Hello,

We run carving shops inside our customers' plants. Foundries, boatyards and exhibition builders give us drawings, and we cut the patterns and moulds on site, in wood, foam, plastics and some aluminium. We build our own equipment for this. Please design a five-axis gantry CNC carving machine for us; we want 30 a year.

The work area is 1500 x 3000 mm. Blocks are up to 800 mm tall and weigh up to 1.5 t; they arrive by overhead crane, or on a trolley at one end. The cutter must tilt to level in any direction, so that we can carve side details without turning the block. Finished surfaces should be within 0.3 mm. We need rapid moves of 15 m/min, 24,000 rpm for small cutters, and at least four cutters on board, changed without anyone going in. Our tool holders are ISO 30, and our clamps fit 22 mm T-slots to DIN 650.

The bays are 7.5 m long, 4.2 m wide and 5 m high. The machine must fit with its doors shut and the operator's panel swung anywhere. The floors carry a machine of 10 t. There is 380 V three-phase with 15 kW, and air at 6 bar. Our own control cabinet, with the drives, stands outside the bay and plugs in.

Dust and chips get everywhere. People walk past all day, so the moving parts must be fenced off, and opening any door must stop the machine.

We are steel fabricators and fitters. Our largest milling table takes 2440 x 1220 mm, and our long grinder can take off 0.5 mm at most. Material, bought parts and labour should stay under 85,000 euros a machine.

Regards

**Design reasoning**

## What the blocks and the cutter demand

A 1.5 t block puts 15 kN on the table. A bought air-cooled spindle of 6 kW at 24,000 rpm gives 2.4 N m. On a 12 mm cutter that is 2.4 / 0.006 = 400 N, and this force at the cutter's tip is my load case for ram and head. To clear an 800 mm block and still reach the table, the upright axis gets 900 mm of travel.

## Move the table, not the bridge

A bridge that travels over a fixed table saves floor. But columns, beam, saddle and ram weigh about 3.1 t, and they would run on rails 2 m apart with two screws kept in step. A moving table weighs 1.8 t, or 3.3 t loaded, and needs one screw in the middle. It costs length: 3000 of table plus 3000 of travel is 6 m, which the bay allows. So the bridge stands still. Its pedestals are 1570 mm apart and leave 35 mm on each side of the table.

## Straight seats without a big mill

An iron bed 6 m long needs a large pattern and a mill that the shop lacks. The cost aim also favours stock sections. The bed is two 300 x 300 x 16 hollow sections joined by nine cross tubes. Bed, beam and ram are welded, stress relieved and straightened first. Their seats are then packed up on a levelled jig, stitch welded and relieved again, so that 0.5 mm of grinding cleans them up.

A one-piece table top would not fit the milling table. Three grey iron castings of 1500 x 998 x 55 do. They sit on a welded steel frame, each with two dowels. Nine T-slots lie 170 apart, with 17 mm of iron under each. Steel strips close the joints from below, between the rails.

The castings overhang the frame by 230 mm on each side. A block that bears on 500 mm of such an edge alone would put 15,000 x 230 / (500 x 17² / 6) = 143 N/mm² into the iron under a slot, and plain grey iron can break at 200. A frame welded 1500 mm wide would not fit the milling table, so nine steel arms are screwed to each side of the narrower one, at most 340 mm apart. Each is pressed up against the iron before its two M16 screws are tightened. With a whole block at its tip, an arm bears 15,000 x 195 / (60 x 50² / 6) = 117 N/mm²; S235 this thick yields near 215.

## Three screws and what they push

**Table (X).** At 250 mm/s a 10 mm lead would turn at 1500 rpm. I estimate that a 50 mm screw with 3.1 m free whirls near 880 rpm. A 25 mm lead needs only 600 rpm. The 18.6 N m servo drives it through a 2:1 toothed belt: 2π x 18.6 x 2 x 0.9 / 0.025 = 8.4 kN, about twenty times the cutting force. Eight size 45 blocks carry about 4.1 kN each with the load centred.

**Saddle (Y) and ram (Z).** Both use a 40 x 10 screw and an 11.5 N m servo: 2π x 11.5 x 0.9 / 0.01 = 6.5 kN. Saddle and ram together weigh 0.75 t. Sharing the screw size, housings and brackets serves the cost aim.

Dowels, not screw friction, take the thrust at each fixed housing and nut bracket.

## A long ram in front of the beam

At the bottom of its travel the cutter's tip is 1717 mm below the middle of the lowest guide blocks. The ram is a 250 x 250 x 8 tube with a 300 x 20 plate welded behind it, I = 1.2 x 10⁸ mm⁴ sideways. Under 400 N it bends 400 x 1717³ / (3 x 210,000 x 1.2 x 10⁸) = 0.03 mm; guides add to this, and A's reducer far more (see Check).

Saddle and ram, 7.4 kN, hang about 0.5 m in front of the beam's middle and twist it. A closed box of 310 x 530 in 20 mm plate limits this to about 0.04 mm at the cutter, by estimate.

The ram and head weigh 4.2 kN. The motor could hold that, but it would use two thirds of its rated force standing still. A counterweight would add another 430 kg to the bridge. Two 80 mm air cylinders at 0.4 MPa lift 2 x 4536 x 0.4 = 3.6 kN. As the ram sinks, it pushes this air into a 100 l receiver, and the lift grows to about 4.15 kN at most, by estimate. If the air fails, the motor's brake must hold 4200 x 0.01 / 2π = 6.7 N m. Its rating is not in the model yet and must exceed this.

## One arm for the head

A fork would put a second 130 mm arm on the far side of the spindle, where it meets the work. One arm keeps that side free, but sets the spindle 83 mm beside the swivel axis. Half the table plus this offset is 833 mm, so the saddle travels 850 mm each way.

Swivel (C) and tilt (A) share one drive design: a frameless motor, a 100:1 strain wave reducer and a spring-applied brake on a hollow shaft. With the spindle level and a 3 kg tool, weight asks 23 N m of A, and cutting asks 400 x 0.352 = 141 N m. The reducer is rated at 178 N m, 430 peak. The 4 N m brake holds 400 N m at the output. Drum and arm are aluminium, to keep the ram's load down.

## Cutters parked beside the left column

A tool rack on the table would take work area. Instead a magazine with five sprung forks hangs on the left pedestal and slides 220 mm inward. The spindle meets it level, through a window in a rubber curtain. The disc then turns 14° to draw the fork off. The indexer's 10 N m gives 98 N at the forks' 102 mm radius; whether this frees a worn fork must be tried.

## A fence that a crane can load over

A roof would block the crane and the ram, so the guard is an open-topped wall, 1380 mm high. It is 2 mm sheet, laser cut and folded, with welded ribs; at 30 a year this needs no tools of its own. The front opening is 1536 mm wide, for a block that comes in from a trolley on rollers. Its sill lies 18 mm below the table top: at 8 mm, the 14 mm door catches on it would stand 6 mm above the table. Pleated covers with a frame in each fold keep chips off the X and Y rails and screws.

## Leads through two turning joints

Three connectors in the rear skirt take the cabinet's cables. The ram's leads pass one chain behind the beam and another beside the ram. The head's leads part at keyed plugs behind a hatch, and hang free for about a metre to take the swivel's twist. Those for tilt and spindle run through the hollow C shaft, and the spindle's go on through the A shaft. An air-cooled spindle spares them coolant hoses in a 26 mm bore.

## Building and reaching it

Bed, X drive and table come first, then columns and beam, which are aligned, bolted, and reamed together for dowels. Ram and saddle are joined on the bench and hung on the Y blocks. Head, cylinders, covers, magazine and guard follow. Each side of the guard is bolted up beside the machine and then moved in whole. The terminal box is behind its own door; air unit and oil pump hang outside the rear wall.

## Check

- Work area: met with an upright cutter. At C = 0 it stops 123 mm short of the table's rear end, and C must turn to reach it.
- Tilt to level: met, ±100° and ±225°. Side carving of full-size blocks: missed. A level cutter reaches outer side faces only on blocks up to about 1000 x 2300 mm, and no lower than 340 mm above the table. The ends alone of full-size blocks need 2 x 352 = 704 mm more table travel, which leaves 26 mm of bay: will you turn blocks beyond these limits?
- Block height: met; a 120 mm cutter clears 888 mm.
- Loading by crane: met up to 2.7 m of length. The saddle hangs over the last 255 mm of the table and must stand aside for longer blocks; one that fills the table has to be slid under it. From a trolley: missed. Rollers must bridge 300 mm from sill to table; a roller bridge and lifting rollers for 1.5 t have still to be worked out, with what bears them at the sill.
- Block mass: met for a block that stands across both rails, with about 4.1 kN on each guide block when centred (each is rated above 70 kN), and for one that stands over the arms. Between two arms, the strip of iron outside the last slot bears 15,000 x 340 / 4 / (51 x 55² / 6) = 50 N/mm². Not shown for the last 350 mm at each end of the table, where the way covers leave only 20 mm for arms: the edges there must not carry a block alone, and the iron must be checked with a block coming off the rollers.
- 0.3 mm: missed under the full 400 N, where A's reducer alone, at about 100,000 N m/rad, gives way 141 / 100,000 x 352 = 0.5 mm. The force that finishing cuts and aluminium may use must be worked out before release, and then tested. Position is read at the motors, so belt and screw errors count, heat included.
- Rapid moves: met for X and Z, 15 m/min. Y's screw then turns at 1500 rpm; with 1.8 m free it whirls near 2000 by estimate, and 80% of that is the usual limit, so its maker must confirm it. Spindle: met, 24,000 rpm.
- Cutters: five on board, met; the change itself is to be tested, as it depends on the forks letting go. ISO 30 and T-slots: met.
- Bay: met, 6.77 x 3.79 m and 4.47 m high with the ram up.
- Mass: to be checked again. The estimate is 9.1 t without a block, and higher walls and Z covers use up part of the 0.9 t that is left. With a block it is 10.6 t: do your 10 t include one?
- Supply: missed if all motors run at full load at once; rated powers add up to 14 kW, and at about 85% efficiency draw 14 / 0.85 = 16.5 kW, before the extractor. The drives' settings must cap this, to be tested. Air: 6 bar feeds balance and pusher; the spindle's maker must confirm that it opens the drawbar.
- Doors: to be tested with your cabinet, which does the stopping; all six have switches. They do not lock, so the spindle's run-down must be tested. Locking is missed: locks that keep them shut until everything stands still, and open from inside, have still to be chosen and fitted to all six.
- Fence: missed, as a person can lean over 1380 mm, and a level cutter comes within 1300 - 850 - 352 = 98 mm of the side walls. So close, ISO 13857 asks for walls well above the cutter at its highest, 1810 + 352 x sin 10° = 1871 mm when tilted to 100°. They need openings for the magazine and the panel's arm, which now pass over them; blocks are then lifted higher. The magazine slides outside the left wall and needs a fixed cover there.
- Dust: missed at Z and at the head. X and Y guides and screws are covered, but those of Z lie open behind the ram, and there is no extraction. Z needs roller covers, as pleats would not fold into the 20 mm of rail left below the saddle with the ram up. The head needs a suction hose; whether it follows the swivel and clears the magazine's curtain must be tried, and its extractor also draws on the 15 kW.
- Small cutters: at full spindle torque, those under 11 mm would overload A's continuous rating, as weight leaves only (178 - 23) / 0.352 = 440 N for cutting. The settings that I supply for your cabinet therefore limit the torque for them to 0.22 N m per millimetre of diameter.
- Cost: not costed. Hollow sections, shared drives, folded sheet and the air-cooled spindle serve it.

The model that follows has no roller bridge, lifting rollers, door locks, higher walls, magazine cover, Z covers or suction hose yet. Before its release I need your answers on side carving and the floor, and must draw and check these and price the machine.

design.py (build123d, millimetres) builds the pieces and their assembly, and ends with product, the parts list, where each made piece names the folder of its shop programs. Its other words: bodies: what moves as one, the first standing still; joins: how the copies of a body hold; joints: a tree, each at 0 in the pose drawn; couples: gears, screws, belts and cables; cables: drawn only; order: each copy with the way it comes from, and how far; show: about six seconds of the product at work; slings: cloth or cord fast to two bodies; carries: the load of its use; yearly: how many are made in a year; spec: the ratings, loads, sizes and flows of such a product; drives: what moves each axis; tools: tool points with their payload; unit: two parts of one bought reducer or screw; tolerances: datums, sizes and fits that matter, by piece. Part 1 of 6:

FILE: design.py
"""Five-axis fixed-gantry carving machine, work area 1500 x 3000. x runs across, y back from the front wall, z up."""

import math
from collections import defaultdict
from contextlib import contextmanager

from build123d import *


def both(half, about=0):
    return about - half, about + half


def row(pitch, count, about=0):
    return [about + pitch * (k - (count - 1) / 2) for k in range(count)]


def grid(us, vs):
    return [(u, v) for u in us for v in vs]


def polar(radius, angle, about=(0, 0)):
    return about[0] + radius * math.cos(math.radians(angle)), about[1] + radius * math.sin(math.radians(angle))


def bolt_circle(d, count, start=0):
    return [polar(d / 2, start + 360 * k / count) for k in range(count)]


# Threads: pitch, clearance hole, counterbore
PITCH = {3: 0.5, 4: 0.7, 5: 0.8, 6: 1, 8: 1.25, 10: 1.5, 12: 1.75, 16: 2, 20: 2.5, 24: 3}
CLEAR = {3: 3.4, 4: 4.5, 5: 5.5, 6: 6.6, 8: 9, 10: 11, 12: 13.5, 16: 17.5, 20: 22, 24: 26}
SINK = {3: 6.5, 4: 8, 5: 10, 6: 11, 8: 15, 10: 18, 12: 20, 16: 26}
CLINCH = {4: 5.4, 5: 6.4, 6: 8.7}  # the hole for a self-clinching nut
LEAD_IN, BOND = 0.5, 0.04  # BOND is the play of a bonded seat

X_TRAVEL, X_MIDDLE, TABLE_Y = 3000, 3300, 3550
Y_TRAVEL, SADDLE_X = 1700, -130
Z_RANGE, RAM_Y, RAM_Z = (-330, 570), 3260, 1570
C_SWING, A_SWING, A_POSE = 225, 100, 90

# Bed: a weldment of hollow sections
BED_L, BED_TUBE, BED_WALL, BED_Z = 6000, 300, 16, 75
BED_GAUGE = 900
CROSS_W, CROSS_H, CROSS_WALL, CROSS_TOP = 200, 150, 12, 295
CROSS_YS = (0, *both(800), *both(1570), *both(2250), *both(2850))
FOOT_PLATE, FOOT_YS, FOOT_XS = (1500, 200, 25), row(950, 7), both(690)
STAY_HOLES = [(675, 68), (725, 68)]
OUTRIGGER, OUTRIGGER_WALL, OUTRIGGER_L, OUTRIGGER_YS = 250, 12, 640, both(150)
OUTRIGGER_FOOT, OUTRIGGER_FOOT_X, OUTRIGGER_FEET = (200, 800, 25), 1130, both(340)
RAIL_PAD = (100, 5500, 25)
X_SEAT_Z = BED_Z + BED_TUBE + RAIL_PAD[2]
BED_END_T = 6
WAY_BAR, WAY_BAR_XS = (8, BED_L - 10, 75), both(550)  # the way covers slide on these
EAR, EAR_Y = (150, 160, 20), 20

# Profile guides to ISO 12090: rail width, height, pitch, screw, counterbore depth; block width, length, height, screws, oil cartridge
GUIDES = {
    45: dict(w=45, h=38, pitch=105, m=12, sink=17, block=(120, 140, 60), holes=(100, 80), thread=18, cartridge=18),
    35: dict(w=34, h=29, pitch=80, m=8, sink=12, block=(70, 112, 55), holes=(50, 50), thread=12, cartridge=16),
    15: dict(w=15, h=15, pitch=120, m=4, sink=4.5, block=(34, 60, 28), holes=(26, 26), thread=5, cartridge=0),
}
X_RAIL, Y_RAIL, Z_RAIL = (45, 5400, 52), (35, 2440, 31), (35, 1720, 22)  # size, length, holes
DOOR_RAIL, MAGAZINE_RAIL = (15, 1120, 10), (15, 350, 3)
GUIDE_PLAY = 0.03
PIN, PIN_L = 6, 16  # the dowel that locates rails, reducers and spindle
RAIL_PIN_DEPTH, RAIL_PIN_PITCH = 10, 530  # each main rail is clamped against a row of them while it is screwed down

# Ball screws to DIN 69051, along z toward the motor, from the inner face of the thrust housing
BIG_SCREW = dict(d=50, lead=25, nut=75, length=107, flange=(110, 85, 18), circle=93, m=10, bracket=160, rise=77, foot=12)
SMALL_SCREW = dict(d=40, lead=10, nut=63, length=90, flange=(93, 70, 14), circle=78, m=8, bracket=140, rise=52, foot=10)
NUT_HOLE_ANGLES = row(30, 4) + row(30, 4, 180)  # the eight-hole flange of DIN 69051 form B
END_ROOM, OVERRUN = 110, 5  # from a housing to the nut bracket's middle at the end of the travel; on from there to the limit switch
X_SPAN, Y_SPAN, Z_SPAN = (travel + 2 * END_ROOM for travel in (X_TRAVEL, Y_TRAVEL, Z_RANGE[1] - Z_RANGE[0]))
SERVO_SOCKET = (22, 60)  # how far it stands out, and from the rear end
NUT_BRACKET_L, NUT_BRACKET_DROP = 80, 52
NUT_FEET = grid(both(55), both(22))
THRUST_PIN, NUT_PINS, HOUSING_PINS = 12, grid(both(30), (0,)), grid(both(30), (30,))  # dowels carry the thrust
HOUSING_W, HOUSING_L, CENTRE_H, HOUSING_TOP = 140, 60, 68, 47
HOUSING_FEET, HOUSING_GRIP = grid(both(55), (15, 45)), 55
JOURNAL, BEARING_D, SHOULDER_D, SHOULDER_L = 30, 62, 54, 25
THRUST_W, SUPPORT_W, LOCKNUT_L = 30, 16, 20
FLOAT, BALL_ROW = 1, both(4, SUPPORT_W / 2)  # the support bearing floats this far each way
THRUST_ROOM, SUPPORT_ROOM = THRUST_W - 0.04, SUPPORT_W + 2 * FLOAT  # the spigot on the thrust pair is faced to suit, so that it nips
STUB_END = 128
CAP_D, CAP_T, CAP_HOLES = 94, 8, bolt_circle(80, 4, 45)
BUFFER_L = 25
HOUSING_PAD, HOUSING_PAD_Z = (160, 20, 150), -10
LIMIT_Z, LIMIT_HOLES = NUT_BRACKET_L / 2 + OVERRUN - END_ROOM, both(13)
LANTERN_L, LANTERN_BORE, LANTERN_WINDOW, LANTERN_GRIP = 125, 58, (30, 70), 68
LANTERN_SPIGOT, LANTERN_NECK, LANTERN_PILOT, LANTERN_SILL = BEARING_D - 0.05, 30, 6, 20
LANTERN_RELIEF = 45  # the saddle overruns here
COUPLING_Z, COUPLING_L, COUPLING_SCREWS = 129, 66, both(18)
SERVO_130 = dict(side=130, pilot=110, circle=145, m=8, flange=14, shaft=22, reach=55, key=6)
SERVO_180 = dict(side=180, pilot=114.3, circle=200, m=12, flange=18, shaft=35, reach=79, key=10)
SERVO_LENGTHS = {"X": 225, "Y": 185, "Z": 245}
BELT_PITCH, BELT_W, BELT_CENTRES, PULLEY_TEETH = 8, 30, 214, (24, 48)  # belt 720-8M-30
PULLEY_Z, PULLEY_W, PULLEY_HUB = 82, 34, 12
X_MOTOR_PLATE, X_MOTOR_Z, X_MOTOR_BOLTS = (400, 200, 20), 160, grid(both(175), (-30, 70))

# Table: three iron sections on a steel frame; in sections to suit the milling table
SECTION, SECTION_GAP, SECTION_CORNER = (1500, 1000, 55), 2, 6
SLOT_XS, SLOT_W, SLOT_NECK, SLOT_HEAD = row(170, 9), 22, 22, (38, 16)  # T-slots 22 to DIN 650
T_NUT_H, T_NUT_HEAD = 28, 14  # DIN 508
T_NUT_TOP = T_NUT_H - T_NUT_HEAD - SLOT_NECK
SECTION_POCKETS = grid((*both(85), *both(255), *both(595)), both(240))
SECTION_POCKET = (90, 450, 33)  # the wall to a slot's head is thicker than the slot's floor
SECTION_BOLTS, SECTION_SINK = grid(both(425), (-430, -140, 150)), 20
SECTION_DOWELS, JOINT_STRIP = grid(both(SECTION_BOLTS[-1][0]), (0,)), (60, 20)  # a strip closes each joint from below
RUNNER, TIE_W, TIE_YS = (140, 2400, 55), 140, (0, *both(1100))
TABLE_ARM, TABLE_ARM_FOOT, TABLE_ARM_HOLES = (225, 60, 50), (30, 140), grid(both(50), (-17,))  # they carry the table's edges
TABLE_ARM_YS = (0, *both(240), *both(500), *both(840), *both(1120))  # their screws pass between those of the guide blocks
X_BLOCK_YS, RUNNER_SINK = row(720, 4), 19
RUNNER_Z = X_SEAT_Z + GUIDES[45]["block"][2]
TABLE_TOP = RUNNER_Z + RUNNER[2] + SECTION[2]
WAY_W, WAY_ZS, WAY_FOLD, WAY_FOLDS = 1300, (395, 495), 35, 60
WAY_SCREWS = grid(both(605), (410, 445))
WAY_STIFFENER, WAY_SHOE = 1, 40  # a PVC frame with two shoes stands in each fold
APRON_T, APRON_SCREWS = 5, grid((*both(400), *both(500)), (480,))
END_FRAME = 2
DRAFT = 2

# Columns: x from the column's middle, y from its front face
COLUMN_X, COLUMN_Y, PLATE = 1020, 3700, 20
COLUMN_W, COLUMN_D, FLARE, FLARE_Z, FLARE_PLATE_L = 410, 310, 140, 2010, 192
PEDESTAL, PEDESTAL_TOP = 440, 1355
PEDESTAL_X = COLUMN_X + (COLUMN_W - PEDESTAL) / 2
PEDESTAL_Y = COLUMN_Y + PEDESTAL / 2
COLUMN_SEAT, COLUMN_BASE = (480, 620, 30), (480, 620, 35)
SEAT_Z = BED_Z + OUTRIGGER
PEDESTAL_Z = SEAT_Z + COLUMN_SEAT[2] + COLUMN_BASE[2]
PEDESTAL_H = PEDESTAL_TOP - PLATE - PEDESTAL_Z
BASE_BOLTS, BASE_DOWELS = grid(row(120, 4), both(265)), grid((0,), both(265))
CAPITAL = (COLUMN_W + 2 * FLARE, COLUMN_D, 30)
BEAM_BOLTS, BEAM_DOWELS = grid((*both(100), *both(250)), both(80)), grid(both(175), (0,))
DOWEL = 16
SIDE_MOUNTS = grid((-160, 30), (865, 920))  # on the pedestal's outer plate
DUCT, DUCT_Z = (300, 36, 520), 1600  # up the back of the right column
REAR_MOUNTS, VALVES_Z = both(60), 780

# Beam: y from its front face, z from its underside
BEAM_L, BEAM_H, BEAM_Z = 2800, 530, 2190
DIAPHRAGM_T, DIAPHRAGM_XS = 12, (*both(200), *both(600), *both(1020), *both(1380))
RAIL_BAR, Y_RAIL_ZS = (3054, 85, 60), (100, 450)
Y_SCREW_Z = sum(Y_RAIL_ZS) / 2
BELLOWS = [(-150, 0), (-280, 0), (-280, 540), (-225, 595), (120, 595)]
BELLOWS_FOLD, BELLOWS_FOLDS, BELLOWS_FRAME = 34, 38, 50  # at full stretch the pleats are four fifths open
BELLOWS_FORK, BELLOWS_FORK_PLAY = (-155, -120, -15, 30), 1  # back, throat, tips and lower prong of the frame in each fold
BELLOWS_SCREWS = [(-238, 60), (-238, 480), (-100, 553), (90, 553)]
END_COVER_T, END_COVER_SCREWS = 3, grid((-62, -22), Y_RAIL_ZS)
WORK_LAMP, WORK_LAMP_AT, WORK_LAMP_HOLES = (40, 600, 45), (160, 60), both(250)
TRAY_L, TRAY_X, TRAY_Z, TRAY_T, TRAY_HOLES = 1250, -225, 253, 3, row(380, 4)

# Saddle: x across, y up from its lower edge, z forward from its back
SADDLE_W, SADDLE_H, SADDLE_T, SADDLE_Z = 700, 770, 55, 2205
SPACER = (70, SADDLE_H, 45)  # under the Z blocks
SPACER_DOWELS = grid((0,), both(160))
SADDLE_BACK = COLUMN_Y - RAIL_BAR[1] - GUIDES[35]["block"][2]
CHANNEL_W, CHANNEL_FLOOR = 148, 35
SADDLE_POCKETS, SADDLE_POCKET_DEPTH = [(286, 260, 76, 250), (188, 100, 56, 140), (184, 545, 48, 390)], 30
Y_BLOCKS = grid(both(270), [BEAM_Z + z - SADDLE_Z for z in Y_RAIL_ZS])
Z_GAUGE, Z_BLOCK_YS, BLOCK_SINK = 220, row(315, 3, SADDLE_H / 2), 20
Y_NUT_AT, Y_NUT_SINK = (190, BEAM_Z + Y_SCREW_Z - SADDLE_Z), 20
Z_NUT_AT, Z_NUT_SINK = (0, 655), 11
Y_THRUST_X = Y_NUT_AT[0] + Y_TRAVEL / 2 + END_ROOM
Z_THRUST_Z = SADDLE_Z + Z_NUT_AT[1] - RAM_Z - Z_RANGE[0] + END_ROOM
OIL_PORT = (NUT_BRACKET_L + SMALL_SCREW["flange"][2]) / 2  # from a nut bracket's middle to the port in the nut's flange
OILER, OILER_AT, OILER_HOLES, OIL_WAY = (60, 20, 16), (100, 560), grid(both(22), (0,)), (62, Z_NUT_AT[1] + OIL_PORT)
SHELF_BACK, SHELF_AT, SHELF_BOLTS = (100, 200, 20), (272, 645), grid(both(31), (-70, 30))
GUSSET_T = 15
CHEEK_T, CHEEK_BOLTS = 3, grid((55, 290, 490), (28,))

# Saddle cover and cylinders: y from the ram's middle, z from the saddle's lower edge
SHEET, WIDE_BEND = 2, 6  # the inside radius of the long folds
SADDLE_COVER = [(100, -215), (170, -147), (355, -30), (355, 360)]
SADDLE_COVER_H, SADDLE_COVER_BEND, SHIELD_ZS, SHIELD_FOOT = 805, 12, (235, 645), 95
VENT, VENT_ZS = (66, 8), row(25, 18, 405)
COVER_SCREWS = [(132, 55), (132, 400), (132, 750), (330, 750)]
CYLINDER_X, CYLINDER_Y, CYLINDER_Z = 202, -30, 745
CYLINDER_L, CYLINDER_BORE, CYLINDER_CAP, ROD_D = 1170, 80, (94, 45), 25
CYLINDER_HOLES = grid(both(36), both(36))  # ISO 15552
EYE_RING, EYE_BALL, EYE_REACH, EYE_THREAD = (50, 18), (24, 25), 77, 33  # rod eye to ISO 8139: diameter and width of each; from the ball's middle
ROD_THREAD, ROD_TIP = 40, EYE_REACH - 20  # M20 x 1.5 to ISO 15552
CHAIN_W, CHAIN_H, CHAIN_PITCH, CHAIN_X = 56, 35, 48, 187
Z_CHAIN, Y_CHAIN = (110, 6, 7), (150, 11, 8)  # bend radius; links in the fixed and in the moving strand
Z_CHAIN_Z, CHAIN_FOOT = 835, grid(both(14), (-90,))
CHAIN_END_HOLES = grid((0,), both(14))
Y_CHAIN_X, Y_CHAIN_Y = SADDLE_X + CHAIN_X + (Y_CHAIN[1] - Y_CHAIN[2]) * CHAIN_PITCH, 50  # its fixed end, behind the beam
CHAIN_ARM, CHAIN_ARM_BOLTS, CHAIN_ARM_Y = (60, 420, 8), (440, 530), COLUMN_Y + COLUMN_D + Y_CHAIN_Y - RAM_Y
ROOF_Y, ROOF_Z, CROSSING_X = 358, 583, 290
SHELF_Y = SADDLE_BACK - SADDLE_T - SHELF_BACK[2] - RAM_Y
PISTON_Z = 1275  # above the rod eye's middle

# Ram: from the C axis at its lower end
RAM_TUBE, RAM_WALL, RAM_TUBE_L = 250, 8, 1940
RAM_BACK = (300, 20, 2275)
RAM_COVER = [(114, -185), (152, -147), (152, 145)]
RAM_COVER_H, RAM_CAP_H = 1990, 340
RAM_COVER_SCREWS, RAM_CAP_SCREWS = row(460, 5, 1020), (40, 290)
RAM_POSTS = grid((0,), (300, 1950))
ADAPTER_T, ADAPTER_SINK, RAM_FLANGE_T = 24, 13, 21  # each is ground on both faces
RAM_FOOT = ADAPTER_T + RAM_FLANGE_T
ADAPTER_BOLTS, ADAPTER_DOWELS = grid(both(128), (-138, 122)), grid(both(100), (-60,))
LUG_Z, LUG_W, LUG_H, LUG_FOOT, LUG_T, LUG_BOLTS = 540, 50, 120, 18, 40, both(40)
LUG_PAD = (20, 70, 140)
LUG_REACH = CYLINDER_X - RAM_TUBE / 2 - LUG_PAD[0] - EYE_BALL[1] / 2
RAM_SEAT_Y, RAM_SCREW_Y = RAM_TUBE / 2 + RAM_BACK[1], RAM_TUBE / 2 + RAM_BACK[1] / 2
Z_RAIL_Z = RAM_FOOT + Z_RAIL[1] / 2
POST_L = -RAM_COVER[0][1] - SHEET - RAM_TUBE / 2
Z_CHAIN_END = (62, 1400)
INLET_D, INLET_AT, OUTLET_D, OUTLET_Z = 60, (62, 1330), 36, 2220
HATCH_D, HATCH_AT, HATCH_SIDE, HATCH_SCREWS = 110, (35, 860), 144, grid(both(62), both(62))  # hand hole in the left side
PLUG_SHELF, PLUG_SHELF_Z, PLUG_SHELF_SCREWS = (185, 60, 4), 915, grid(both(18), (32,))  # the head plugs in behind it
PLUG_XS = dict(zip(("C", "spindle", "A", "tool air"), row(38, 4, -12)))
PLUG_D, PLUG_L, PLUG_THREAD, SOCKET_COLLAR = 21, 40, (17, 8), 4  # circular connectors M17

# Rotary drive, for C and for A: z from the output face toward the motor
REDUCER_RATIO, REDUCER_D, REDUCER_L, OUTPUT_D, PILOT_DEPTH = 100, 142, 38, 110, 3
OUTPUT_HOLES, RING_HOLES, DRIVE_HOLES = bolt_circle(96, 8, 22.5), bolt_circle(128, 8, 22.5), bolt_circle(156, 8)
DRIVE_FLANGE, DRIVE_D, DRIVE_SEAT, DRIVE_END = 170, 124, 52, 112
STATOR_D, STATOR_Z, STATOR_L, ROTOR_BEARING = 104, 56, 32, (52, 40, 7)
DRIVE_OUTSIDE = [(DRIVE_FLANGE, 35, DRIVE_SEAT), (DRIVE_D - 0.05, DRIVE_SEAT, DRIVE_END)]
DRIVE_INSIDE = [(REDUCER_D, 35, REDUCER_L), (ROTOR_BEARING[0] - 0.02, REDUCER_L, 43), (48, 43, 46), (ROTOR_BEARING[0] + BOND, 46, 53),
                (98, 53, STATOR_Z), (STATOR_D, STATOR_Z, DRIVE_END)]  # reducer, seal, shoulder, bearing, end windings, stator
SHIELD_OUTSIDE = [(STATOR_D - 0.05, 109, DRIVE_END), (DRIVE_D - 1, DRIVE_END, 122)]
SHIELD_INSIDE = [(ROTOR_BEARING[0] + BOND, 109, 116), (48, 116, 122)]
SHIELD_HOLES, BRAKE_HOLES, READER_HOLES = bolt_circle(114, 6, 30), bolt_circle(84, 3, 60), grid((35,), both(8))
SHAFT_OUTSIDE = [(38 - BOND, 18, 34), (40.01, 34, 53), (44, 53, 92), (42 - BOND, 92, 109), (40.01, 109, 123), (38, 123, 129)]
SHAFT_INSIDE = [(32, 18, 129)]
KEY, KEY_SEATS = (10, 3), [(17.2, 26), (19.2, 100)]  # length, width; the floor and middle of the keyways for wave generator and brake hub
GUARD_TUBE, LEAD_HOLE = (30, 1, 130), polar(40, 120)
LEAD_BORE = GUARD_TUBE[0] - 2 * GUARD_TUBE[1]
BUSH_BORE, OUTPUT_PIN = 26, bolt_circle(96, 1)  # the pin clocks the next link
DIAMOND_LAND, DIAMOND_PLAY = 1, 0.02  # that pin is relieved toward the pilot

# Head: from the C axis, the drum at its underside, the rest at the height of the A axis
DRUM_D, DRUM_H, DRUM_DROP, DRUM_WALL = 284, 104, 108, 10
DRUM_FLOOR = DRUM_DROP - DRIVE_SEAT + PILOT_DEPTH
DRUM_OUTSIDE = [(DRUM_D, 0, DRUM_H)]
DRUM_INSIDE = [(LEAD_BORE, 0, DRUM_FLOOR - PILOT_DEPTH), (OUTPUT_D, DRUM_FLOOR - PILOT_DEPTH, DRUM_FLOOR), (DRUM_D - 2 * DRUM_WALL, DRUM_FLOOR, DRUM_H)]
DRUM_SINK = 28
A_DROP, A_FACE = 330, 2
ARM_W, ARM_YS, ARM_H = 184, (8, 138), A_DROP - DRUM_DROP
BROW, BROW_Y = [(-82, ARM_H), (-50, ARM_H - 72, 12), (50, ARM_H - 72, 12), (82, ARM_H)], -22
ARM_BOLTS, ARM_DOWELS = [(-76, 60), (76, 60), (-50, 105), (50, 105)], grid(both(72), (28,))
ARM_ROOM, ARM_ROOM_Z, ARM_ROOM_Y = (130, 90), 138, 78
ARM_DUCT_W, ARM_DUCT_YS, ARM_DUCT_DEPTH = 36, (-16, 120), 55
ARM_COVER_SCREWS, ARM_COVER_RISE = [*grid(both(80), (205, 100)), *grid(both(70), (-40,))], 44
CARRIER, CARRIER_X = (190, 176, 17), 28
SPINDLE_SIDE, SPINDLE_FEET = 142, grid((-45, 15, 75), both(80))
SPINDLE_PINS, SPINDLE_SOCKET_X, SPINDLE_AIR_X = [(-15, -80), (105, 80)], -3, 10.7
PIN_SLOT = (8, 10)  # length and depth of the carrier's slot for the second pin
SPINDLE_PORTS = grid((0,), row(30, 3, 30))
SPINDLE_TAIL, SPINDLE_BODY, SPINDLE_BLOCK, SPINDLE_NOSE = -120, (-67, 125), 210, 232
SPINDLE_Y = A_FACE + PILOT_DEPTH - CARRIER[2] - SPINDLE_SIDE / 2
TAPER_D, TAPER_L, HOLDER_L, CUTTER = 31.75, 48, 50, (10, 100, 70)  # ISO 30, 7:24; cutter diameter, length, reach
STUD_D, STUD_L, CLAW_D = 13, 22, 14.5

# Guard. A panel's x runs along the wall, y up, z inward from its outer face
GUARD_W, GUARD_L, GUARD_H, CORNER_R = 2600, 6600, 1380, 210
FLANGE, FLANGE_HOLE, DOOR_FLANGE, SLIDE_FLANGE, GAP = 40, 22, 20, 24, 3
SKIRT_H, HIGH_SKIRT_H, SILL = 275, 390, 555  # the catches on the front sill stay below the table top
END_HALF = GUARD_W / 2 - CORNER_R
JAMB_Y, POST_YS = 2545, (3560, 4030)
SKIRT_BOLT_ZS, WALL_BOLT_ZS = (80, 200), (560, 900, 1260)
FRONT_SKIRT_Y, REAR_SKIRT_Y = (CORNER_R + POST_YS[0]) / 2, (POST_YS[0] + GUARD_L - CORNER_R) / 2
FRONT_SKIRT_BOLTS = (*both(250), *both(800), *both(1550))
REAR_SKIRT_BOLTS = (*both(250), *both(750), *both(1250))
END_SKIRT_BOLTS = (*both(330), *both(980))
BATTEN, BATTEN_Z, BATTEN_SCREWS = (2920, 30, 5), 358, row(480, 7)  # the screws along the high skirts hold a stiffening bar
BATTEN_SLOT = 7.5  # the skirt has slots under their heads
FRONT_WALL_BOLTS = sorted(FRONT_SKIRT_Y + y for y in FRONT_SKIRT_BOLTS)
REAR_WALL_BOLTS = sorted(REAR_SKIRT_Y + y for y in REAR_SKIRT_BOLTS)
RIB, RIB_ZS = (30, 20, 2), (460, 730, 1100)
FRONT_POST_YS, REAR_POST_YS = row(440, 5, 1400), row(570, 3, 5090)
LONG_RIB, MIDDLE_RIB, SHORT_RIB, DOOR_RIB = 2340, 1280, 360, 590
PANE_T, PANE_LAP = 4, 15
CORNER_BAR, CORNER_RING_T = (40, 8), 4
CORNER_RIB_R, CORNER_RIB_ANGLE = CORNER_R - SHEET - RIB[1] / 2, 84
STAY, STAY_AT, STAY_YS = (50, 5), (650, 40), (450, 2350, 5200, 6150)
KNEE_T, KNEE_Z, KNEE_BOLT_ZS = 15, 200, row(300, 3, 1000)  # from the bed to each sliding door's jamb
KNEE_FOOT, KNEE_FOOT_HOLES = (100, 160, 15), grid(both(32), both(55))
KNEE_Y, KNEE_REACH = JAMB_Y - SHEET - KNEE_T / 2, (GUARD_W - BED_GAUGE - BED_TUBE) / 2 - KNEE_FOOT[2]
TIE, TIE_DEPTH = (40, 10), 30  # from each pedestal to the rear side wall
DOOR_HALF, DOOR_LATTICE, LATTICE_Z, LATTICE_BAR = 768, (450, 610, 4, 7), 968, 12
DOOR_HINGE_ZS, FLAP_HINGE_XS, SERVICE_HINGE_ZS = row(350, 3, 970), (*both(270), *both(990)), row(440, 3, 820)
DOOR_HINGE_X, FLAP_HINGE_Z, SERVICE_HINGE_Y = DOOR_HALF - GAP / 2, SKIRT_H - GAP / 2, POST_YS[1] - GAP / 2
HINGE_T, HINGE_LEAF, HINGE_HOLE, HINGE_HOLES = 6, (25, 40), 17, both(10)
HANDLE_X, HANDLE_Z, HANDLE_HOLES = 60, 965, both(90)
BOLT_X, BOLT_Z, KEEPER_Z, BOLT_HOLES, BOLT_THROW = 26, 586, 533, both(10), 28
PULL_Z, PULL_CUP, PULL_HOLES = 48, (80, 26), both(48)
SERVICE_PULL_AT = (-sum(POST_YS) / 2, 1282)
CATCH_HOLES, CATCH_Z, FLAP_CATCH_Z, SERVICE_CATCH_Z, SLIDE_SWITCH_Y = both(25), 30, 140, 480, 3200
DOOR_CATCH_XS, ACTUATOR = both(45), (40, 10, 10)
SLIDE_YS, SLIDE_ZS, SLIDE_OPEN = {1: (2235, 3303), -1: (2235, 3556)}, (525, 1360), {1: 0, -1: 136}  # left 1, right -1
SLIDE_LATTICE, SLIDE_WINDOW, SLIDE_HANDLE = (545, 575, 4, 5), (372, 898), (28, 1070)  # from the closing edge; height
TRACK, TRACK_Y, TRACK_ZS, SLIDE_BLOCK_YS = (1140, 40, 6), 1950, (620, 1090), (2283, 2453)
SLIDE_DEPTH = SHEET + RIB[1] + TRACK[2] + GUIDES[15]["block"][2]
STOP_D, STOP_H, STOP_GRIP = 14, 10, 4.5
OPEN_STOPS = {1: 2, -1: 1}  # the rail's hole that takes the stop; a hand's width stays between handle and jamb
DOOR_GUIDE_Y, DOOR_GUIDE_T, DOOR_GUIDE_PLAY = 3120, 10, 4
LOW_PANEL_YS, LOW_PANEL_TOP, LOW_PANEL_RIB_ZS = (SLIDE_YS[1][1] + GAP, POST_YS[1]), 1075, (795, 1050)
LOW_PANEL_GROMMETS = grid(row(30, 3, 3810), (920,))
GAP_PANE, GAP_PANE_AT = (720, 390, 6), (sum(LOW_PANEL_YS) / 2, 1155)  # clear, from the low panel up to the magazine's bracket
GAP_PANE_SCREWS = grid(row(220, 4), (-175, -135))
REAR_WINDOW, REAR_WINDOW_Z, REAR_LATTICE = (1260, 730), 950, (940, 290, 8, 3)
REAR_WINDOW_SCREWS = grid(row(390, 4), both(348, REAR_WINDOW_Z))

# Tool magazine: from the middle of its carriage's underside
MAGAZINE_AT, MAGAZINE_STROKE = (-1400, 3432, 1396), 220
HOOD, HOOD_BEVEL, HOOD_MOUTH = (360, 456, 285), 25, ((-205, 120), (55, 250))
CARRIAGE_T, HOOD_SCREWS, CARRIAGE_INLET, CARRIAGE_INLET_D = 10, both(130), (-160, 75), 20
MAGAZINE_RAIL_YS, MAGAZINE_BLOCK_XS = (-85, 130), (84, 146)
PUSHER_Y, PUSHER_X, PUSHER_HOLES, SLIDER_HOLES = 22, 110, both(162), both(15)
ANGLE, ANGLE_YS = (120, 150, 10), (-115, 560)
ANGLE_NOTCH = (25, 40, 10)  # depth, width, corners: the indexer's cable runs into it with the magazine
ANGLE_AT = (-COLUMN_X - COLUMN_W / 2 - MAGAZINE_AT[0], 0, -GUIDES[15]["block"][2])
POCKET_CIRCLE, POCKETS, NUT_D, GROOVE_Z = 204, 5, 50, 9  # the spindle's square front passes between two neighbours
DISC_AT = (RAM_Y - SPINDLE_Y + POCKET_CIRCLE / 2 - MAGAZINE_AT[1], 146)  # the front fork faces the spindle at C 180
DISC_GAUGE, DISC_RELEASE = 105, 14  # the tools' gauge line; the disc turns so far to draw a fork off the clamped tool
FORK_T, FORK_WRAP, FORK_SINK, FORK_HOLES = 12, 0.5, 5.5, grid(both(10), (-44,))
FORK = [(20, -54), (20, -34), (31, -14), (31, 12)]  # half its outline, from the tool's axis
DISC_D, DISC_T, DISC_BORE, DISC_NOTCH = 260, 6, 24, ((-70, 32), (-28, 54), 28)
DISC_X = DISC_GAUGE - GROOVE_Z - FORK_T / 2 - DISC_T
HUB_OUTSIDE, HUB_INSIDE = [(50, -32, 0), (DISC_BORE - 0.05, 0, 5)], [(14, -32, 5)]
HUB_HOLES, HUB_SCREW = bolt_circle(38, 4, 45), -20
CURTAIN_WINDOW = SPINDLE_SIDE + 10  # the spindle enters here without touching the curtain
INDEXER_X, INDEXER_T, INDEXER_HOLES, INDEXER_FEET = 40, 8, bolt_circle(70, 4, 45), grid((-155, -77), (-82,))
INDEXER_WEB, INDEXER_LEG = (60, 36), (-172, -122, -60)  # the leg stands behind the tips of tools 220 long

# Pendant: from the swivel's axis at the top of its case
SWIVEL_AT, SWIVEL_STANDOFF, SWIVEL_HOLES = (1295, 3900, 1530), 70, grid(both(65), (-105, -15))
PENDANT_ARM, PENDANT_ARM_L, PENDANT_ARM_ANGLE = (60, 80, 4), 600, -43
PENDANT_ARM_Z, ARM_SCREW_XS, LAMP_X, LAMP_HOLES, LAMP_LEAN = 55, (85, 515), 465, both(24), 30
LAMP_PIVOT, LAMP_BASE, LAMP_TIER = 50, 62, (42, 30)
PENDANT_Z, PENDANT_W = 1480, 420
PENDANT = [(90, 0), (-90, 0), (-90, -425), (-240, -655), (-240, -785), (90, -785)]
PENDANT_BOLTS, BACK_SCREWS = bolt_circle(84, 4, 45), grid(both(195), row(340, 3, -392))
DOUBLER = (PENDANT_W - 2 * SHEET, 150, 8)
CONTROL, PANEL, SCREEN, SCREEN_Y = (280, 385), (280, 245), (205, 155), 88
LEAD_OUTLET, HANDWHEEL_OUTLET, GROMMET = (-100, 20), (30, -380), (16, 8)
STOP_AT = (-108, -88)
HANDWHEEL_AT, HANDWHEEL_HOLES = (-20, -150), both(40)

# Terminal box behind the service door, for 24 V and signals only
TERMINAL_PLATE, TERMINAL_T = ((-200, 70), (400, 940)), 8
BOX, BOX_DEPTH, BOX_WALL, BOX_FLOOR = ((-190, 60), (425, 825)), 56, 3, 9
BOX_LUGS, LID_SCREWS = grid((-170, 40), (415, 835)), grid((-181, 51), (434, 816))
EARTH_BAR, EARTH_AT, EARTH_HOLES, EARTH_STUD = (70, 12, 10), (-120, 475), grid(both(28), (0,)), (-132, 360)
STRIP_AT, STRIP_HOLES, STRIP_W, STRIP_PITCH, STRIP_BLOCKS = (0, 625), grid((0,), both(157)), 48, 5.2, 56
TOP_HAT = (35, 7.5, 330)  # EN 60715
BOARD, BOARD_AT, BOARD_HOLES, BOARD_POST = (80, 100, 1.6), (-130, 690), grid(both(35), both(45)), 10
BOARD_PLUG_X, BOARD_PLUG_YS = 33, row(15, 5, 2.5)
GLAND_Z, GLAND_L = 18, 18
REAR_GLANDS = {"earth": 6, "control": 16, "brakes": 8, "pressure": 5, "pump": 5, "lamp": 5, "Z limits": 5, "Y limits": 5, "valves": 5}
GLANDS = {  # the box's side, the place along it, and the cable's diameter
    **{name: ("+x", y, d) for (name, d), y in zip(REAR_GLANDS.items(), row(32, len(REAR_GLANDS), STRIP_AT[1]))},
    "pendant": ("+y", -70, 10), "stop": ("+y", -45, 5), "tower": ("+y", -15, 5),
    "frame earth": ("-y", EARTH_STUD[0], 6), "guard earth": ("-y", -108, 6), "indexer": ("-y", -80, 6), "X limits": ("-y", -50, 5),
    "doors": ("-y", -15, 5), "service door": ("-y", 15, 5),
}

# Services at the rear: plugs in the skirt, air unit and oil pump outside the wall, duct and receiver on the skirt's stays
CONNECTORS_AT, CONNECTOR_HOLES, CONNECTOR_CUT = grid(row(70, 3, 940), (140,)), grid(both(16), both(65)), (35, 112)  # bulkhead housing, size 24 B
HOSE_INLET_AT, HOSE_INLET_D, BULKHEAD_L = (800, 140), 60, 22
SERVICE_X, SERVICE_ZS = 880, {"Oil pump": 600, "Air unit": 940}
AIR_PORT, AIR_THREAD_D, AIR_THREAD_PITCH, AIR_THREAD_L = (-45, 30), 16.66, 1.337, 10  # G3/8 to ISO 228
FLOOR_DUCT_XS, FLOOR_DUCT_YS = (765, 1045), (4330, 6360)
RECEIVER_D, RECEIVER_L, RECEIVER_X, RECEIVER_RISE = 350, 1180, 990, 230
RECEIVER_FEET, RECEIVER_FOOT_T = grid(both(195), both((STAY_YS[3] - STAY_YS[2]) / 2)), 5

# Setting gauge on the table
RISER, RISER_Y, RISER_BOLTS, STAND_Y = (160, 400, 280, 12), 450, both(165), -80


# Features that the pieces share

CUT = Mode.SUBTRACT
LOW = (Align.CENTER, Align.CENTER, Align.MIN)
HIGH = (Align.CENTER, Align.CENTER, Align.MAX)
WAYS = {"+x": (1, 0, 0), "-x": (-1, 0, 0), "+y": (0, 1, 0), "-y": (0, -1, 0), "+z": (0, 0, 1), "-z": (0, 0, -1)}
CENTRE = [(0, 0)]


def spots(face, level, points):
    """Places on the face that looks along `face`, each with its z pointing out of the metal."""
    k = "xyz".index(face[1])
    return [Plane(origin=(*p[:k], level, *p[k:]), z_dir=WAYS[face]).location for p in points]


def around(centres, pattern):
    return [(u + a, v + b) for u, v in centres for a, b in pattern]


def outline(corners):
    """A polygon; a third number rounds that corner."""
    with BuildSketch() as shape:
        Polygon(*[c[:2] for c in corners], align=None)
        for u, v, radius in (c for c in corners if len(c) == 3):
            fillet(shape.vertices().sort_by_distance((u, v, 0))[0], radius)
    return shape.sketch


def oblong(us, vs, radius=0):
    corners = [(us[0], vs[0]), (us[1], vs[0]), (us[1], vs[1]), (us[0], vs[1])]
    return [(*c, radius) for c in corners] if radius else corners


def octagon(side, bevel):
    a, b = side / 2, side / 2 - bevel
    return [(a, -b), (a, b), (b, a), (-b, a), (-a, b), (-a, -b), (-b, -a), (b, -a)]


def mirrored(half):
    return [(-u, v) for u, v in half[::-1]] + list(half)


def beside(line, distance):
    """The open line that runs `distance` to the left of `line`."""
    normals = [Vector(a[1] - b[1], b[0] - a[0]).normalized() for a, b in zip(line, line[1:])]
    shifts = [(a + b) * (distance / (1 + a.dot(b))) for a, b in zip(normals[:1] + normals, normals + normals[-1:])]
    return [(p[0] + s.X, p[1] + s.Y) for p, s in zip(line, shifts)]


def folded(line, t=SHEET, radius=0):
    """The section of a sheet that lies to the left of `line`; its inside radius is its thickness at least."""
    near, far, r = list(line), beside(line, t), max(radius, t)
    for k, (a, b, c) in enumerate(zip(line, line[1:], line[2:]), 1):
        left = (b[0] - a[0]) * (c[1] - b[1]) > (b[1] - a[1]) * (c[0] - b[0])
        near[k], far[k] = (*near[k], r + t if left else r), (*far[k], r if left else r + t)
    return near + far[::-1]


def across(axis, level):
    return {"x": Plane.YZ.offset(level), "y": Plane.XZ.offset(-level), "z": Plane.XY.offset(level)}[axis]


def prism(axis, span, *outlines, mode=Mode.ADD):
    """Outlines in the two other axes, extruded over `span`."""
    faces = [(across(axis, min(span)) * outline(corners)).face() for corners in outlines]
    extrude(faces, abs(span[1] - span[0]), dir=WAYS["+" + axis], mode=mode)


def slab(xs, ys, zs, mode=Mode.ADD):
    with Locations((min(xs), min(ys), min(zs))):
        Box(*(abs(b - a) for a, b in (xs, ys, zs)), align=Align.MIN, mode=mode)


def rod(axis, span, d, points=CENTRE, mode=Mode.ADD):
    with Locations(*spots("+" + axis, min(span), points)):
        Cylinder(d / 2, abs(span[1] - span[0]), align=LOW, mode=mode)


def hollow_section(axis, span, w, h, wall):
    prism(axis, span, oblong(both(w / 2), both(h / 2), 2 * wall))
    prism(axis, span, oblong(both(w / 2 - wall), both(h / 2 - wall), wall), mode=CUT)


def drill(places, d, depth):
    with Locations(*places):
        Cylinder(d / 2, depth, align=HIGH, mode=CUT)


def blind(places, d, depth):
    """A hole that ends in the point of a 118 degree drill."""
    drill(places, d, depth)
    with Locations(*[place * Pos(0, 0, -depth) for place in places]):
        Cone(0, d / 2, 0.3 * d, align=HIGH, mode=CUT)


def tap(places, m, depth):
    """A blind thread, drilled three pitches deeper."""
    blind(places, round(m - PITCH[m], 1), depth + 3 * PITCH[m])
    drill(places, m, depth)


def counterbore(places, m, depth, sink):
    drill(places, CLEAR[m], depth)
    drill(places, SINK[m], sink)


def countersink(places, m, depth):
    drill(places, CLEAR[m], depth)
    with Locations(*places):
        Cone(0, 1.12 * m, 1.12 * m, align=HIGH, mode=CUT)


def stepped(steps, inside=False, lead=LEAD_IN):
    """Radius and z along steps of (diameter, from, to), with a chamfer on each edge that stands out."""
    sign, line = -1 if inside else 1, []
    for k, (d, start, end) in enumerate(steps):
        for z, way, other in ((start, 1, k - 1), (end, -1, k + 1)):
            rise = sign * (d - steps[other][0]) / 2 if 0 <= other < len(steps) else 2 * lead
            line += [(d / 2 - sign * lead, z), (d / 2, z + way * lead)][::way] if rise > lead else [(d / 2, z)]
    return line


def spun(corners, mode=Mode.ADD):
    """An outline in radius and z, revolved."""
    revolve((Plane.XZ * outline(corners)).faces(), Axis.Z, mode=mode)


def turned(outside, inside=()):
    bore = stepped(inside, True) if inside else [(0, outside[0][1]), (0, outside[-1][2])]
    spun(stepped(outside) + bore[::-1])


def ring(outer, inner, span):
    with BuildPart() as piece:
        rod("z", span, outer)
        rod("z", span, inner, mode=CUT)
    return piece.part


def flat(size, *holes):
    """A plate that lies on z = 0, centred in x and y, with rows of (diameter, points) through it."""
    with BuildPart() as piece:
        Box(*size, align=LOW)
        for d, points in holes:
            drill(spots("+z", size[2], points), d, size[2])
    return piece.part


def cast_pockets(face, level, pockets, depth, stock=0):
    """Drafted pockets (x, y, width, length) with filleted floors, which run on through the machining stock."""
    way, spread = WAYS[face][2], stock * math.tan(math.radians(DRAFT))
    for x, y, w, length in pockets:
        with BuildSketch(Plane.XY.offset(level + way * stock), mode=Mode.PRIVATE) as mouth:
            with Locations((x, y)):
                RectangleRounded(w + 2 * spread, length + 2 * spread, 16 + spread)
        sand = extrude(mouth.sketch.face() if way < 0 else -mouth.sketch.face(), depth + stock, taper=DRAFT, mode=Mode.PRIVATE).solid()
        add(sand.fillet(6, sand.edges().group_by(Axis.Z)[0 if way > 0 else -1]), mode=CUT)


def tray(corners, depth):
    """A square-cornered panel on z = 0, its corners counter-clockwise, with every edge folded up to `depth`."""
    points, bend = [Vector(*c) for c in corners], WIDE_BEND + SHEET
    ways = [(b - a).normalized() for a, b in zip(points, points[1:] + points[:1])]
    inward = [Vector(-w.Y, w.X) for w in ways]
    skin = [p + (inward[k - 1] + inward[k]) * bend for k, p in enumerate(points)]
    prism("z", (0, SHEET), [(p.X, p.Y) for p in skin])
    with BuildSketch(mode=Mode.PRIVATE) as lip:
        with Locations((0, bend)):
            Circle(bend)
            Circle(WIDE_BEND, mode=CUT)
        Rectangle(bend, bend, align=(Align.MAX, Align.MIN), mode=Mode.INTERSECT)
        with Locations((-bend, bend)):
            Rectangle(SHEET, depth - bend, align=Align.MIN)
    for k, way in enumerate(ways):
        after = (k + 1) % len(ways)
        # In a notch's corner the upright flange gives way to the level one
        start, end = (depth + WIDE_BEND if ways[i - 1].cross(ways[i]).Z < 0 and abs(way.Y) > 0.5 else 1 for i in (k, after))
        plane = Plane(skin[k] + way * start, x_dir=inward[k], z_dir=way)
        extrude((plane * lip.sketch).faces(), (skin[after] - skin[k]).length - start - end, dir=way)


def flange_spots(face, level, stations, depth=FLANGE_HOLE):
    return spots(face, level, grid(stations, (depth,)))


def lattice(centre, w, h, columns, rows):
    pitch = (w + LATTICE_BAR) / columns, (h + LATTICE_BAR) / rows
    with Locations(centre), GridLocations(*pitch, columns, rows):
        Box(pitch[0] - LATTICE_BAR, pitch[1] - LATTICE_BAR, SHEET, align=LOW, mode=CUT)


def block_holes(size):
    return grid(*(both(v / 2) for v in GUIDES[size]["holes"]))


def nut_holes(screw):
    return [polar(screw["circle"] / 2, angle) for angle in NUT_HOLE_ANGLES]


def hexagon(flats):
    return bolt_circle(flats / math.cos(math.radians(30)), 6)


# Standard parts

CAP_HEADS = {3: (5.5, 2.5), 4: (7, 3), 5: (8.5, 4), 6: (10, 5), 8: (13, 6), 10: (16, 8), 12: (18, 10), 16: (24, 14), 20: (30, 17)}
NUTS = {8: (13, 6.8), 16: (24, 14.8), 20: (30, 18), 24: (36, 21.5)}
CLINCH_BODIES = {4: (7.9, 2), 5: (8.7, 2), 6: (11, 4)}


def make_cap_screw(m, length):
    head, key = CAP_HEADS[m]
    with BuildPart() as piece:
        rod("z", (-length, 0), m)
        rod("z", (0, m), head)
        prism("z", (m / 2, m), hexagon(key), mode=CUT)
    return piece.part


def make_button_screw(m, length):
    with BuildPart() as piece:
        spun([(0, -length), (m / 2, -length), (m / 2, 0), (0.95 * m, 0), (0.86 * m, 0.22 * m), (0.4 * m, 0.55 * m), (0, 0.55 * m)])
        prism("z", (0.15 * m, m), hexagon(0.6 * m), mode=CUT)
    return piece.part


def make_countersunk_screw(m, length):
    with BuildPart() as piece:
        spun([(0, -length), (m / 2, -length), (m / 2, -0.62 * m), (1.12 * m, 0), (0, 0)])
        prism("z", (-0.4 * m, 0), hexagon(0.6 * m), mode=CUT)
    return piece.part


def make_set_screw(m, length):
    with BuildPart() as piece:
        rod("z", (-length, 0), m)
        prism("z", (-m / 2, 0), hexagon(m / 2), mode=CUT)
    return piece.part


def make_bolt(m, length):
    with BuildPart() as piece:
        rod("z", (-length, 0), m)
        prism("z", (0, 0.625 * m), hexagon(NUTS[m][0]))
    return piece.part


def make_nut(m):
    with BuildPart() as piece:
        prism("z", (0, NUTS[m][1]), hexagon(NUTS[m][0]))
        rod("z", (0, NUTS[m][1]), m, mode=CUT)
    return piece.part


def make_clinch_nut(m):
    d, h = CLINCH_BODIES[m]
    with BuildPart() as piece:
        rod("z", (0, h), d)
        rod("z", (-0.9, 0), CLINCH[m])
        rod("z", (-0.9, h), m, mode=CUT)
    return piece.part


def make_dowel(d, length):
    with BuildPart() as piece:
        rod("z", (0, length), d)
        chamfer(piece.edges().filter_by(GeomType.CIRCLE), d / 10)
    return piece.part


# Guides and feed drives: z along the travel, y away from the seat


def rail_section(size, play=0):
    half, h = GUIDES[size]["w"] / 2 + play, GUIDES[size]["h"]
    waist = half - 0.14 * h
    return mirrored([(half, 0), (half, 0.3 * h), (waist, 0.42 * h), (waist, 0.6 * h), (half, 0.72 * h), (half, h + play)])


def rail_holes(size, length, count):
    return grid((0,), row(GUIDES[size]["pitch"], count))


def rail_pins(size, length, _):
    return grid((-(GUIDES[size]["w"] + PIN) / 2,), row(RAIL_PIN_PITCH, length // RAIL_PIN_PITCH + 1))


def guide_rail(size, length, count):
    g = GUIDES[size]
    with BuildPart() as piece:
        prism("z", both(length / 2), rail_section(size))
        counterbore(spots("+y", g["h"], rail_holes(size, length, count)), g["m"], g["h"], g["sink"])
    return piece.part


def guide_block(size):
    g = GUIDES[size]
    w, length, h = g["block"]
    with BuildPart() as piece:
        slab(both(w / 2), (0.16 * h, h), both(0.36 * length))
        slab(both(0.95 * g["w"]), (0.16 * h, h - 2), (-length / 2, length / 2 + g["cartridge"]))  # return caps, oil cartridge and wipers
        prism("z", both(length), rail_section(size, GUIDE_PLAY), mode=CUT)
        drill(spots("+y", h, block_holes(size)), g["m"], g["thread"])
    return piece.part


def make_x_rail():
    return guide_rail(*X_RAIL)


def make_y_rail():
    return guide_rail(*Y_RAIL)


def make_z_rail():
    return guide_rail(*Z_RAIL)


def make_door_rail():
    return guide_rail(*DOOR_RAIL)


def make_magazine_rail():
    return guide_rail(*MAGAZINE_RAIL)


def make_x_block():
    return guide_block(X_RAIL[0])


def make_y_block():
    return guide_block(Y_RAIL[0])


def make_z_block():
    return guide_block(Z_RAIL[0])


def make_door_block():
    return guide_block(DOOR_RAIL[0])


def make_magazine_block():
    return guide_block(MAGAZINE_RAIL[0])


def keyed(d, key, span, mode=Mode.ADD):
    """A shaft end with its DIN 6885 key standing 3 proud, or the bore for it."""
    rod("z", span, d, mode=mode)
    ends = span if mode == CUT else (span[0] + 3, span[1] - 3)
    slab(both(key / 2), (0, d / 2 + 3), ends, mode=mode)


def ball_screw(screw, span):
    thread_end, far = SHOULDER_L + THRUST_W + LOCKNUT_L + 2, -span - SHOULDER_L - FLOAT
    with BuildPart() as piece:
        turned([(JOURNAL, far - SUPPORT_W - 2, far), (38, far, -span + BUFFER_L + 1),
                (screw["d"], -span + BUFFER_L + 1, -BUFFER_L - 1), (38, -BUFFER_L - 1, SHOULDER_L), (JOURNAL, SHOULDER_L, thread_end)])
        keyed(SERVO_130["shaft"], SERVO_130["key"], (thread_end, STUB_END))
    return piece.part


def ball_nut(screw):
    """The flange bears on z = 0."""
    d, flats, t = screw["flange"]
    with BuildPart() as piece:
        turned([(screw["nut"] - 0.04, -screw["length"], 0), (d, 0, t)], [(screw["d"] + 0.1, -screw["length"], t)])
        slab(both(d), both(flats / 2), (-screw["length"], t), mode=Mode.INTERSECT)
        drill(spots("+z", t, nut_holes(screw)), CLEAR[screw["m"]], t)
    return piece.part


def make_x_ball_screw():
    return ball_screw(BIG_SCREW, X_SPAN)


def make_y_ball_screw():
    return ball_screw(SMALL_SCREW, Y_SPAN)


def make_z_ball_screw():
    return ball_screw(SMALL_SCREW, Z_SPAN)


def make_x_ball_nut():
    return ball_nut(BIG_SCREW)


def make_y_ball_nut():
    return ball_nut(SMALL_SCREW)


def make_z_ball_nut():
    return ball_nut(SMALL_SCREW)


def nut_bracket(screw):
    ends = both(NUT_BRACKET_L / 2)
    with BuildPart() as piece:
        slab(both(screw["bracket"] / 2), (-NUT_BRACKET_DROP, screw["rise"]), ends)
        rod("z", ends, screw["nut"], mode=CUT)
        chamfer(piece.edges().filter_by(GeomType.CIRCLE), LEAD_IN)
        tap(spots("+z", ends[1], nut_holes(screw)), screw["m"], 22)
        tap(spots("+y", screw["rise"], NUT_FEET), screw["foot"], 20)
        blind(spots("+y", screw["rise"], NUT_PINS), THRUST_PIN, 18)
    return piece.part


def make_table_nut_bracket():
    return nut_bracket(BIG_SCREW)


def make_saddle_nut_bracket():
    return nut_bracket(SMALL_SCREW)


def make_bearing_housing():
    with BuildPart() as piece:
        slab(both(HOUSING_W / 2), (-CENTRE_H, HOUSING_TOP), (0, HOUSING_L))
        rod("z", (0, SHOULDER_L), SHOULDER_D, mode=CUT)
        rod("z", (SHOULDER_L, HOUSING_L), BEARING_D, mode=CUT)
        mouths = piece.edges().filter_by(GeomType.CIRCLE).sort_by(Axis.Z)
        chamfer([mouths[0], mouths[-1]], LEAD_IN)
        tap(spots("+z", HOUSING_L, CAP_HOLES), 6, 15)
        blind(spots("-y", -CENTRE_H, HOUSING_PINS), THRUST_PIN, 18)
        counterbore(spots("+y", HOUSING_TOP, HOUSING_FEET), 10, CENTRE_H + HOUSING_TOP, CENTRE_H + HOUSING_TOP - HOUSING_GRIP)
    return piece.part


def bearing_cap(room):
    start, end = SHOULDER_L + room - HOUSING_L, CAP_T
    return [(BEARING_D - 0.1, start, 0), (CAP_D, 0, end)], [(SHOULDER_D, start, end)]


def make_thrust_cap():
    with BuildPart() as piece:
        turned(*bearing_cap(THRUST_ROOM))
        drill(spots("+z", CAP_T, CAP_HOLES), CLEAR[6], CAP_T)
    return piece.part


def make_support_cap():
    with BuildPart() as piece:
        turned(*bearing_cap(SUPPORT_ROOM))
        drill(spots("+z", CAP_T, CAP_HOLES), CLEAR[6], CAP_T)
    return piece.part


def make_thrust_bearing_outer():
    return ring(BEARING_D, 46.1, (0, THRUST_W))


def make_thrust_bearing_inner():
    return ring(46, JOURNAL - 0.01, (0, THRUST_W))

def make_support_bearing_outer():
    with BuildPart() as piece:
        add(ring(BEARING_D, 46.1, (0, SUPPORT_W)))
        rod("z", BALL_ROW, 55.6, mode=CUT)
    return piece.part


def make_support_bearing_inner():
    with BuildPart() as piece:
        rod("z", (0, SUPPORT_W), 46)
        rod("z", (BALL_ROW[0] + 0.02, BALL_ROW[1] - 0.02), 55.5)
        rod("z", (0, SUPPORT_W), JOURNAL - 0.01, mode=CUT)
    return piece.part


def make_locknut():
    with BuildPart() as piece:
        turned([(40, 0, 4), (48, 4, LOCKNUT_L)], [(JOURNAL, 0, LOCKNUT_L)])
        with PolarLocations(24, 4):
            Box(5, 5, LOCKNUT_L, align=LOW, mode=CUT)
    return piece.part


def make_buffer():
    with BuildPart() as piece:
        turned([(62, -BUFFER_L, 0), (SHOULDER_D + 0.6, 0, 15)], [(42, -BUFFER_L, 15)])
    return piece.part


def make_limit_switch():
    with BuildPart() as piece:
        slab(both(20), (0, 12), both(13))
        counterbore(spots("+y", 12, grid(LIMIT_HOLES, (0,))), 4, 12, 4)
    return piece.part


def lantern_window():
    return oblong(both(LANTERN_WINDOW[0] / 2), both(LANTERN_WINDOW[1] / 2, COUPLING_Z - HOUSING_L), 10)


def make_motor_lantern():
    side = SERVO_130["side"]
    with BuildPart() as piece:
        slab(both(side / 2), both(side / 2), (0, LANTERN_L))
        rod("z", (SHOULDER_L + THRUST_ROOM - HOUSING_L, 0), LANTERN_SPIGOT)
        slab(both(side / 2), (HOUSING_TOP, side / 2), (0, LANTERN_RELIEF), mode=CUT)
        rod("z", (-10, LANTERN_NECK), SHOULDER_D, mode=CUT)
        rod("z", (LANTERN_NECK, LANTERN_L), LANTERN_BORE, mode=CUT)
        rod("z", (LANTERN_L - LANTERN_PILOT, LANTERN_L), SERVO_130["pilot"], mode=CUT)
        chamfer(piece.edges().filter_by(GeomType.CIRCLE).sort_by(Axis.Z)[-1], LEAD_IN)
        prism("y", (LANTERN_SILL, side / 2), lantern_window(), mode=CUT)
        counterbore(spots("+z", LANTERN_L, CAP_HOLES), 6, LANTERN_L, LANTERN_L - LANTERN_GRIP)
        tap(spots("+z", LANTERN_L, bolt_circle(SERVO_130["circle"], 4, 45)), 8, 20)
    return piece.part


def make_coupling():
    with BuildPart() as piece:
        turned([(55, -COUPLING_L / 2, -5), (48, -5, 5), (55, 5, COUPLING_L / 2)])
        keyed(SERVO_130["shaft"], SERVO_130["key"], both(COUPLING_L / 2), CUT)
        drill(spots("+y", 28, grid((0,), COUPLING_SCREWS)), 6, 16)
    return piece.part


def servo(frame, length):
    """The flange bears on z = 0."""
    side = frame["side"]
    with BuildPart() as piece:
        prism("z", (0, frame["flange"]), octagon(side, 6))
        prism("z", (0, length - 35), octagon(side, 0.31 * side))
        rod("z", (0, length), 0.7 * side)  # encoder cap
        rod("z", (-5, 0), frame["pilot"] - 0.04)
        rod("y", (0, side / 2 + SERVO_SOCKET[0]), 28, [(0, length - SERVO_SOCKET[1])])
        rod("z", (-5, length - 60), frame["shaft"] + 0.1, mode=CUT)
        drill(spots("+z", frame["flange"], bolt_circle(frame["circle"], 4, 45)), CLEAR[frame["m"]], frame["flange"])
    return piece.part


def servo_shaft(frame):
    with BuildPart() as piece:
        keyed(frame["shaft"], frame["key"], (-frame["reach"], -6))
        rod("z", (-6, 100), frame["shaft"])
    return piece.part


def make_x_servo():
    return servo(SERVO_180, SERVO_LENGTHS["X"])


def make_y_servo():
    return servo(SERVO_130, SERVO_LENGTHS["Y"])


def make_z_servo():
    return servo(SERVO_130, SERVO_LENGTHS["Z"])


def make_x_servo_shaft():
    return servo_shaft(SERVO_180)


def make_y_servo_shaft():
    return servo_shaft(SERVO_130)


def make_z_servo_shaft():
    return servo_shaft(SERVO_130)


def pulley_radius(teeth):
    return teeth * BELT_PITCH / (2 * math.pi) - 0.7


def pulley(teeth, bore, key):
    with BuildPart() as piece:
        rod("z", (0, PULLEY_W), 2 * pulley_radius(teeth))
        rod("z", (0, PULLEY_W), 5, bolt_circle(2 * pulley_radius(teeth) - 1.6, teeth), mode=CUT)
        rod("z", (PULLEY_W, PULLEY_W + PULLEY_HUB), 56)
        for span in ((0, 1.5), (PULLEY_W - 1.5, PULLEY_W)):
            rod("z", span, 2 * pulley_radius(teeth) + 7)
        keyed(bore, key, (0, PULLEY_W + PULLEY_HUB), CUT)
        drill(spots("+y", 28, [(0, PULLEY_W + PULLEY_HUB / 2)]), 6, 28 - bore / 2)
    return piece.part


def make_motor_pulley():
    return pulley(PULLEY_TEETH[0], SERVO_180["shaft"], SERVO_180["key"])


def make_screw_pulley():
    return pulley(PULLEY_TEETH[1], SERVO_130["shaft"], SERVO_130["key"])


def make_belt():
    small, large = map(pulley_radius, PULLEY_TEETH)
    lean = math.degrees(math.asin((large - small) / BELT_CENTRES))
    with BuildPart() as piece:
        for back, mode in ((2.4, Mode.ADD), (0, CUT)):
            a, b = polar(large + back, -lean), polar(small + back, -lean, (0, -BELT_CENTRES))
            with BuildSketch():
                with BuildLine():
                    ThreePointArc(a, (0, large + back), (-a[0], a[1]))
                    Line((-a[0], a[1]), (-b[0], b[1]))
                    ThreePointArc((-b[0], b[1]), (0, -BELT_CENTRES - small - back), b)
                    Line(b, a)
                make_face()
            extrude(amount=BELT_W / 2, both=True, mode=mode)
    return piece.part


def tension_slot():
    return SlotCenterToCenter(12, CLEAR[12], rotation=90)


def make_x_motor_plate():
    t, slot = X_MOTOR_PLATE[2], tension_slot()
    with BuildPart() as piece:
        with BuildSketch():
            Rectangle(*X_MOTOR_PLATE[:2])
            Circle(SERVO_180["pilot"] / 2, mode=CUT)
            with Locations(*X_MOTOR_BOLTS):
                add(slot, mode=CUT)
        extrude(amount=t)
        drill(spots("+z", t, bolt_circle(SERVO_180["circle"], 4, 45)), 12, t)
    return piece.part


def make_housing_pad():
    w, t, length = HOUSING_PAD
    with BuildPart() as piece:
        slab(both(w / 2), (-t, 0), both(length / 2, HOUSING_PAD_Z))
        drill(spots("+y", 0, HOUSING_FEET), 10, t)
        drill(spots("+y", 0, HOUSING_PINS), THRUST_PIN, t)
        tap(spots("+y", 0, grid(LIMIT_HOLES, (LIMIT_Z,))), 4, 10)
    return piece.part
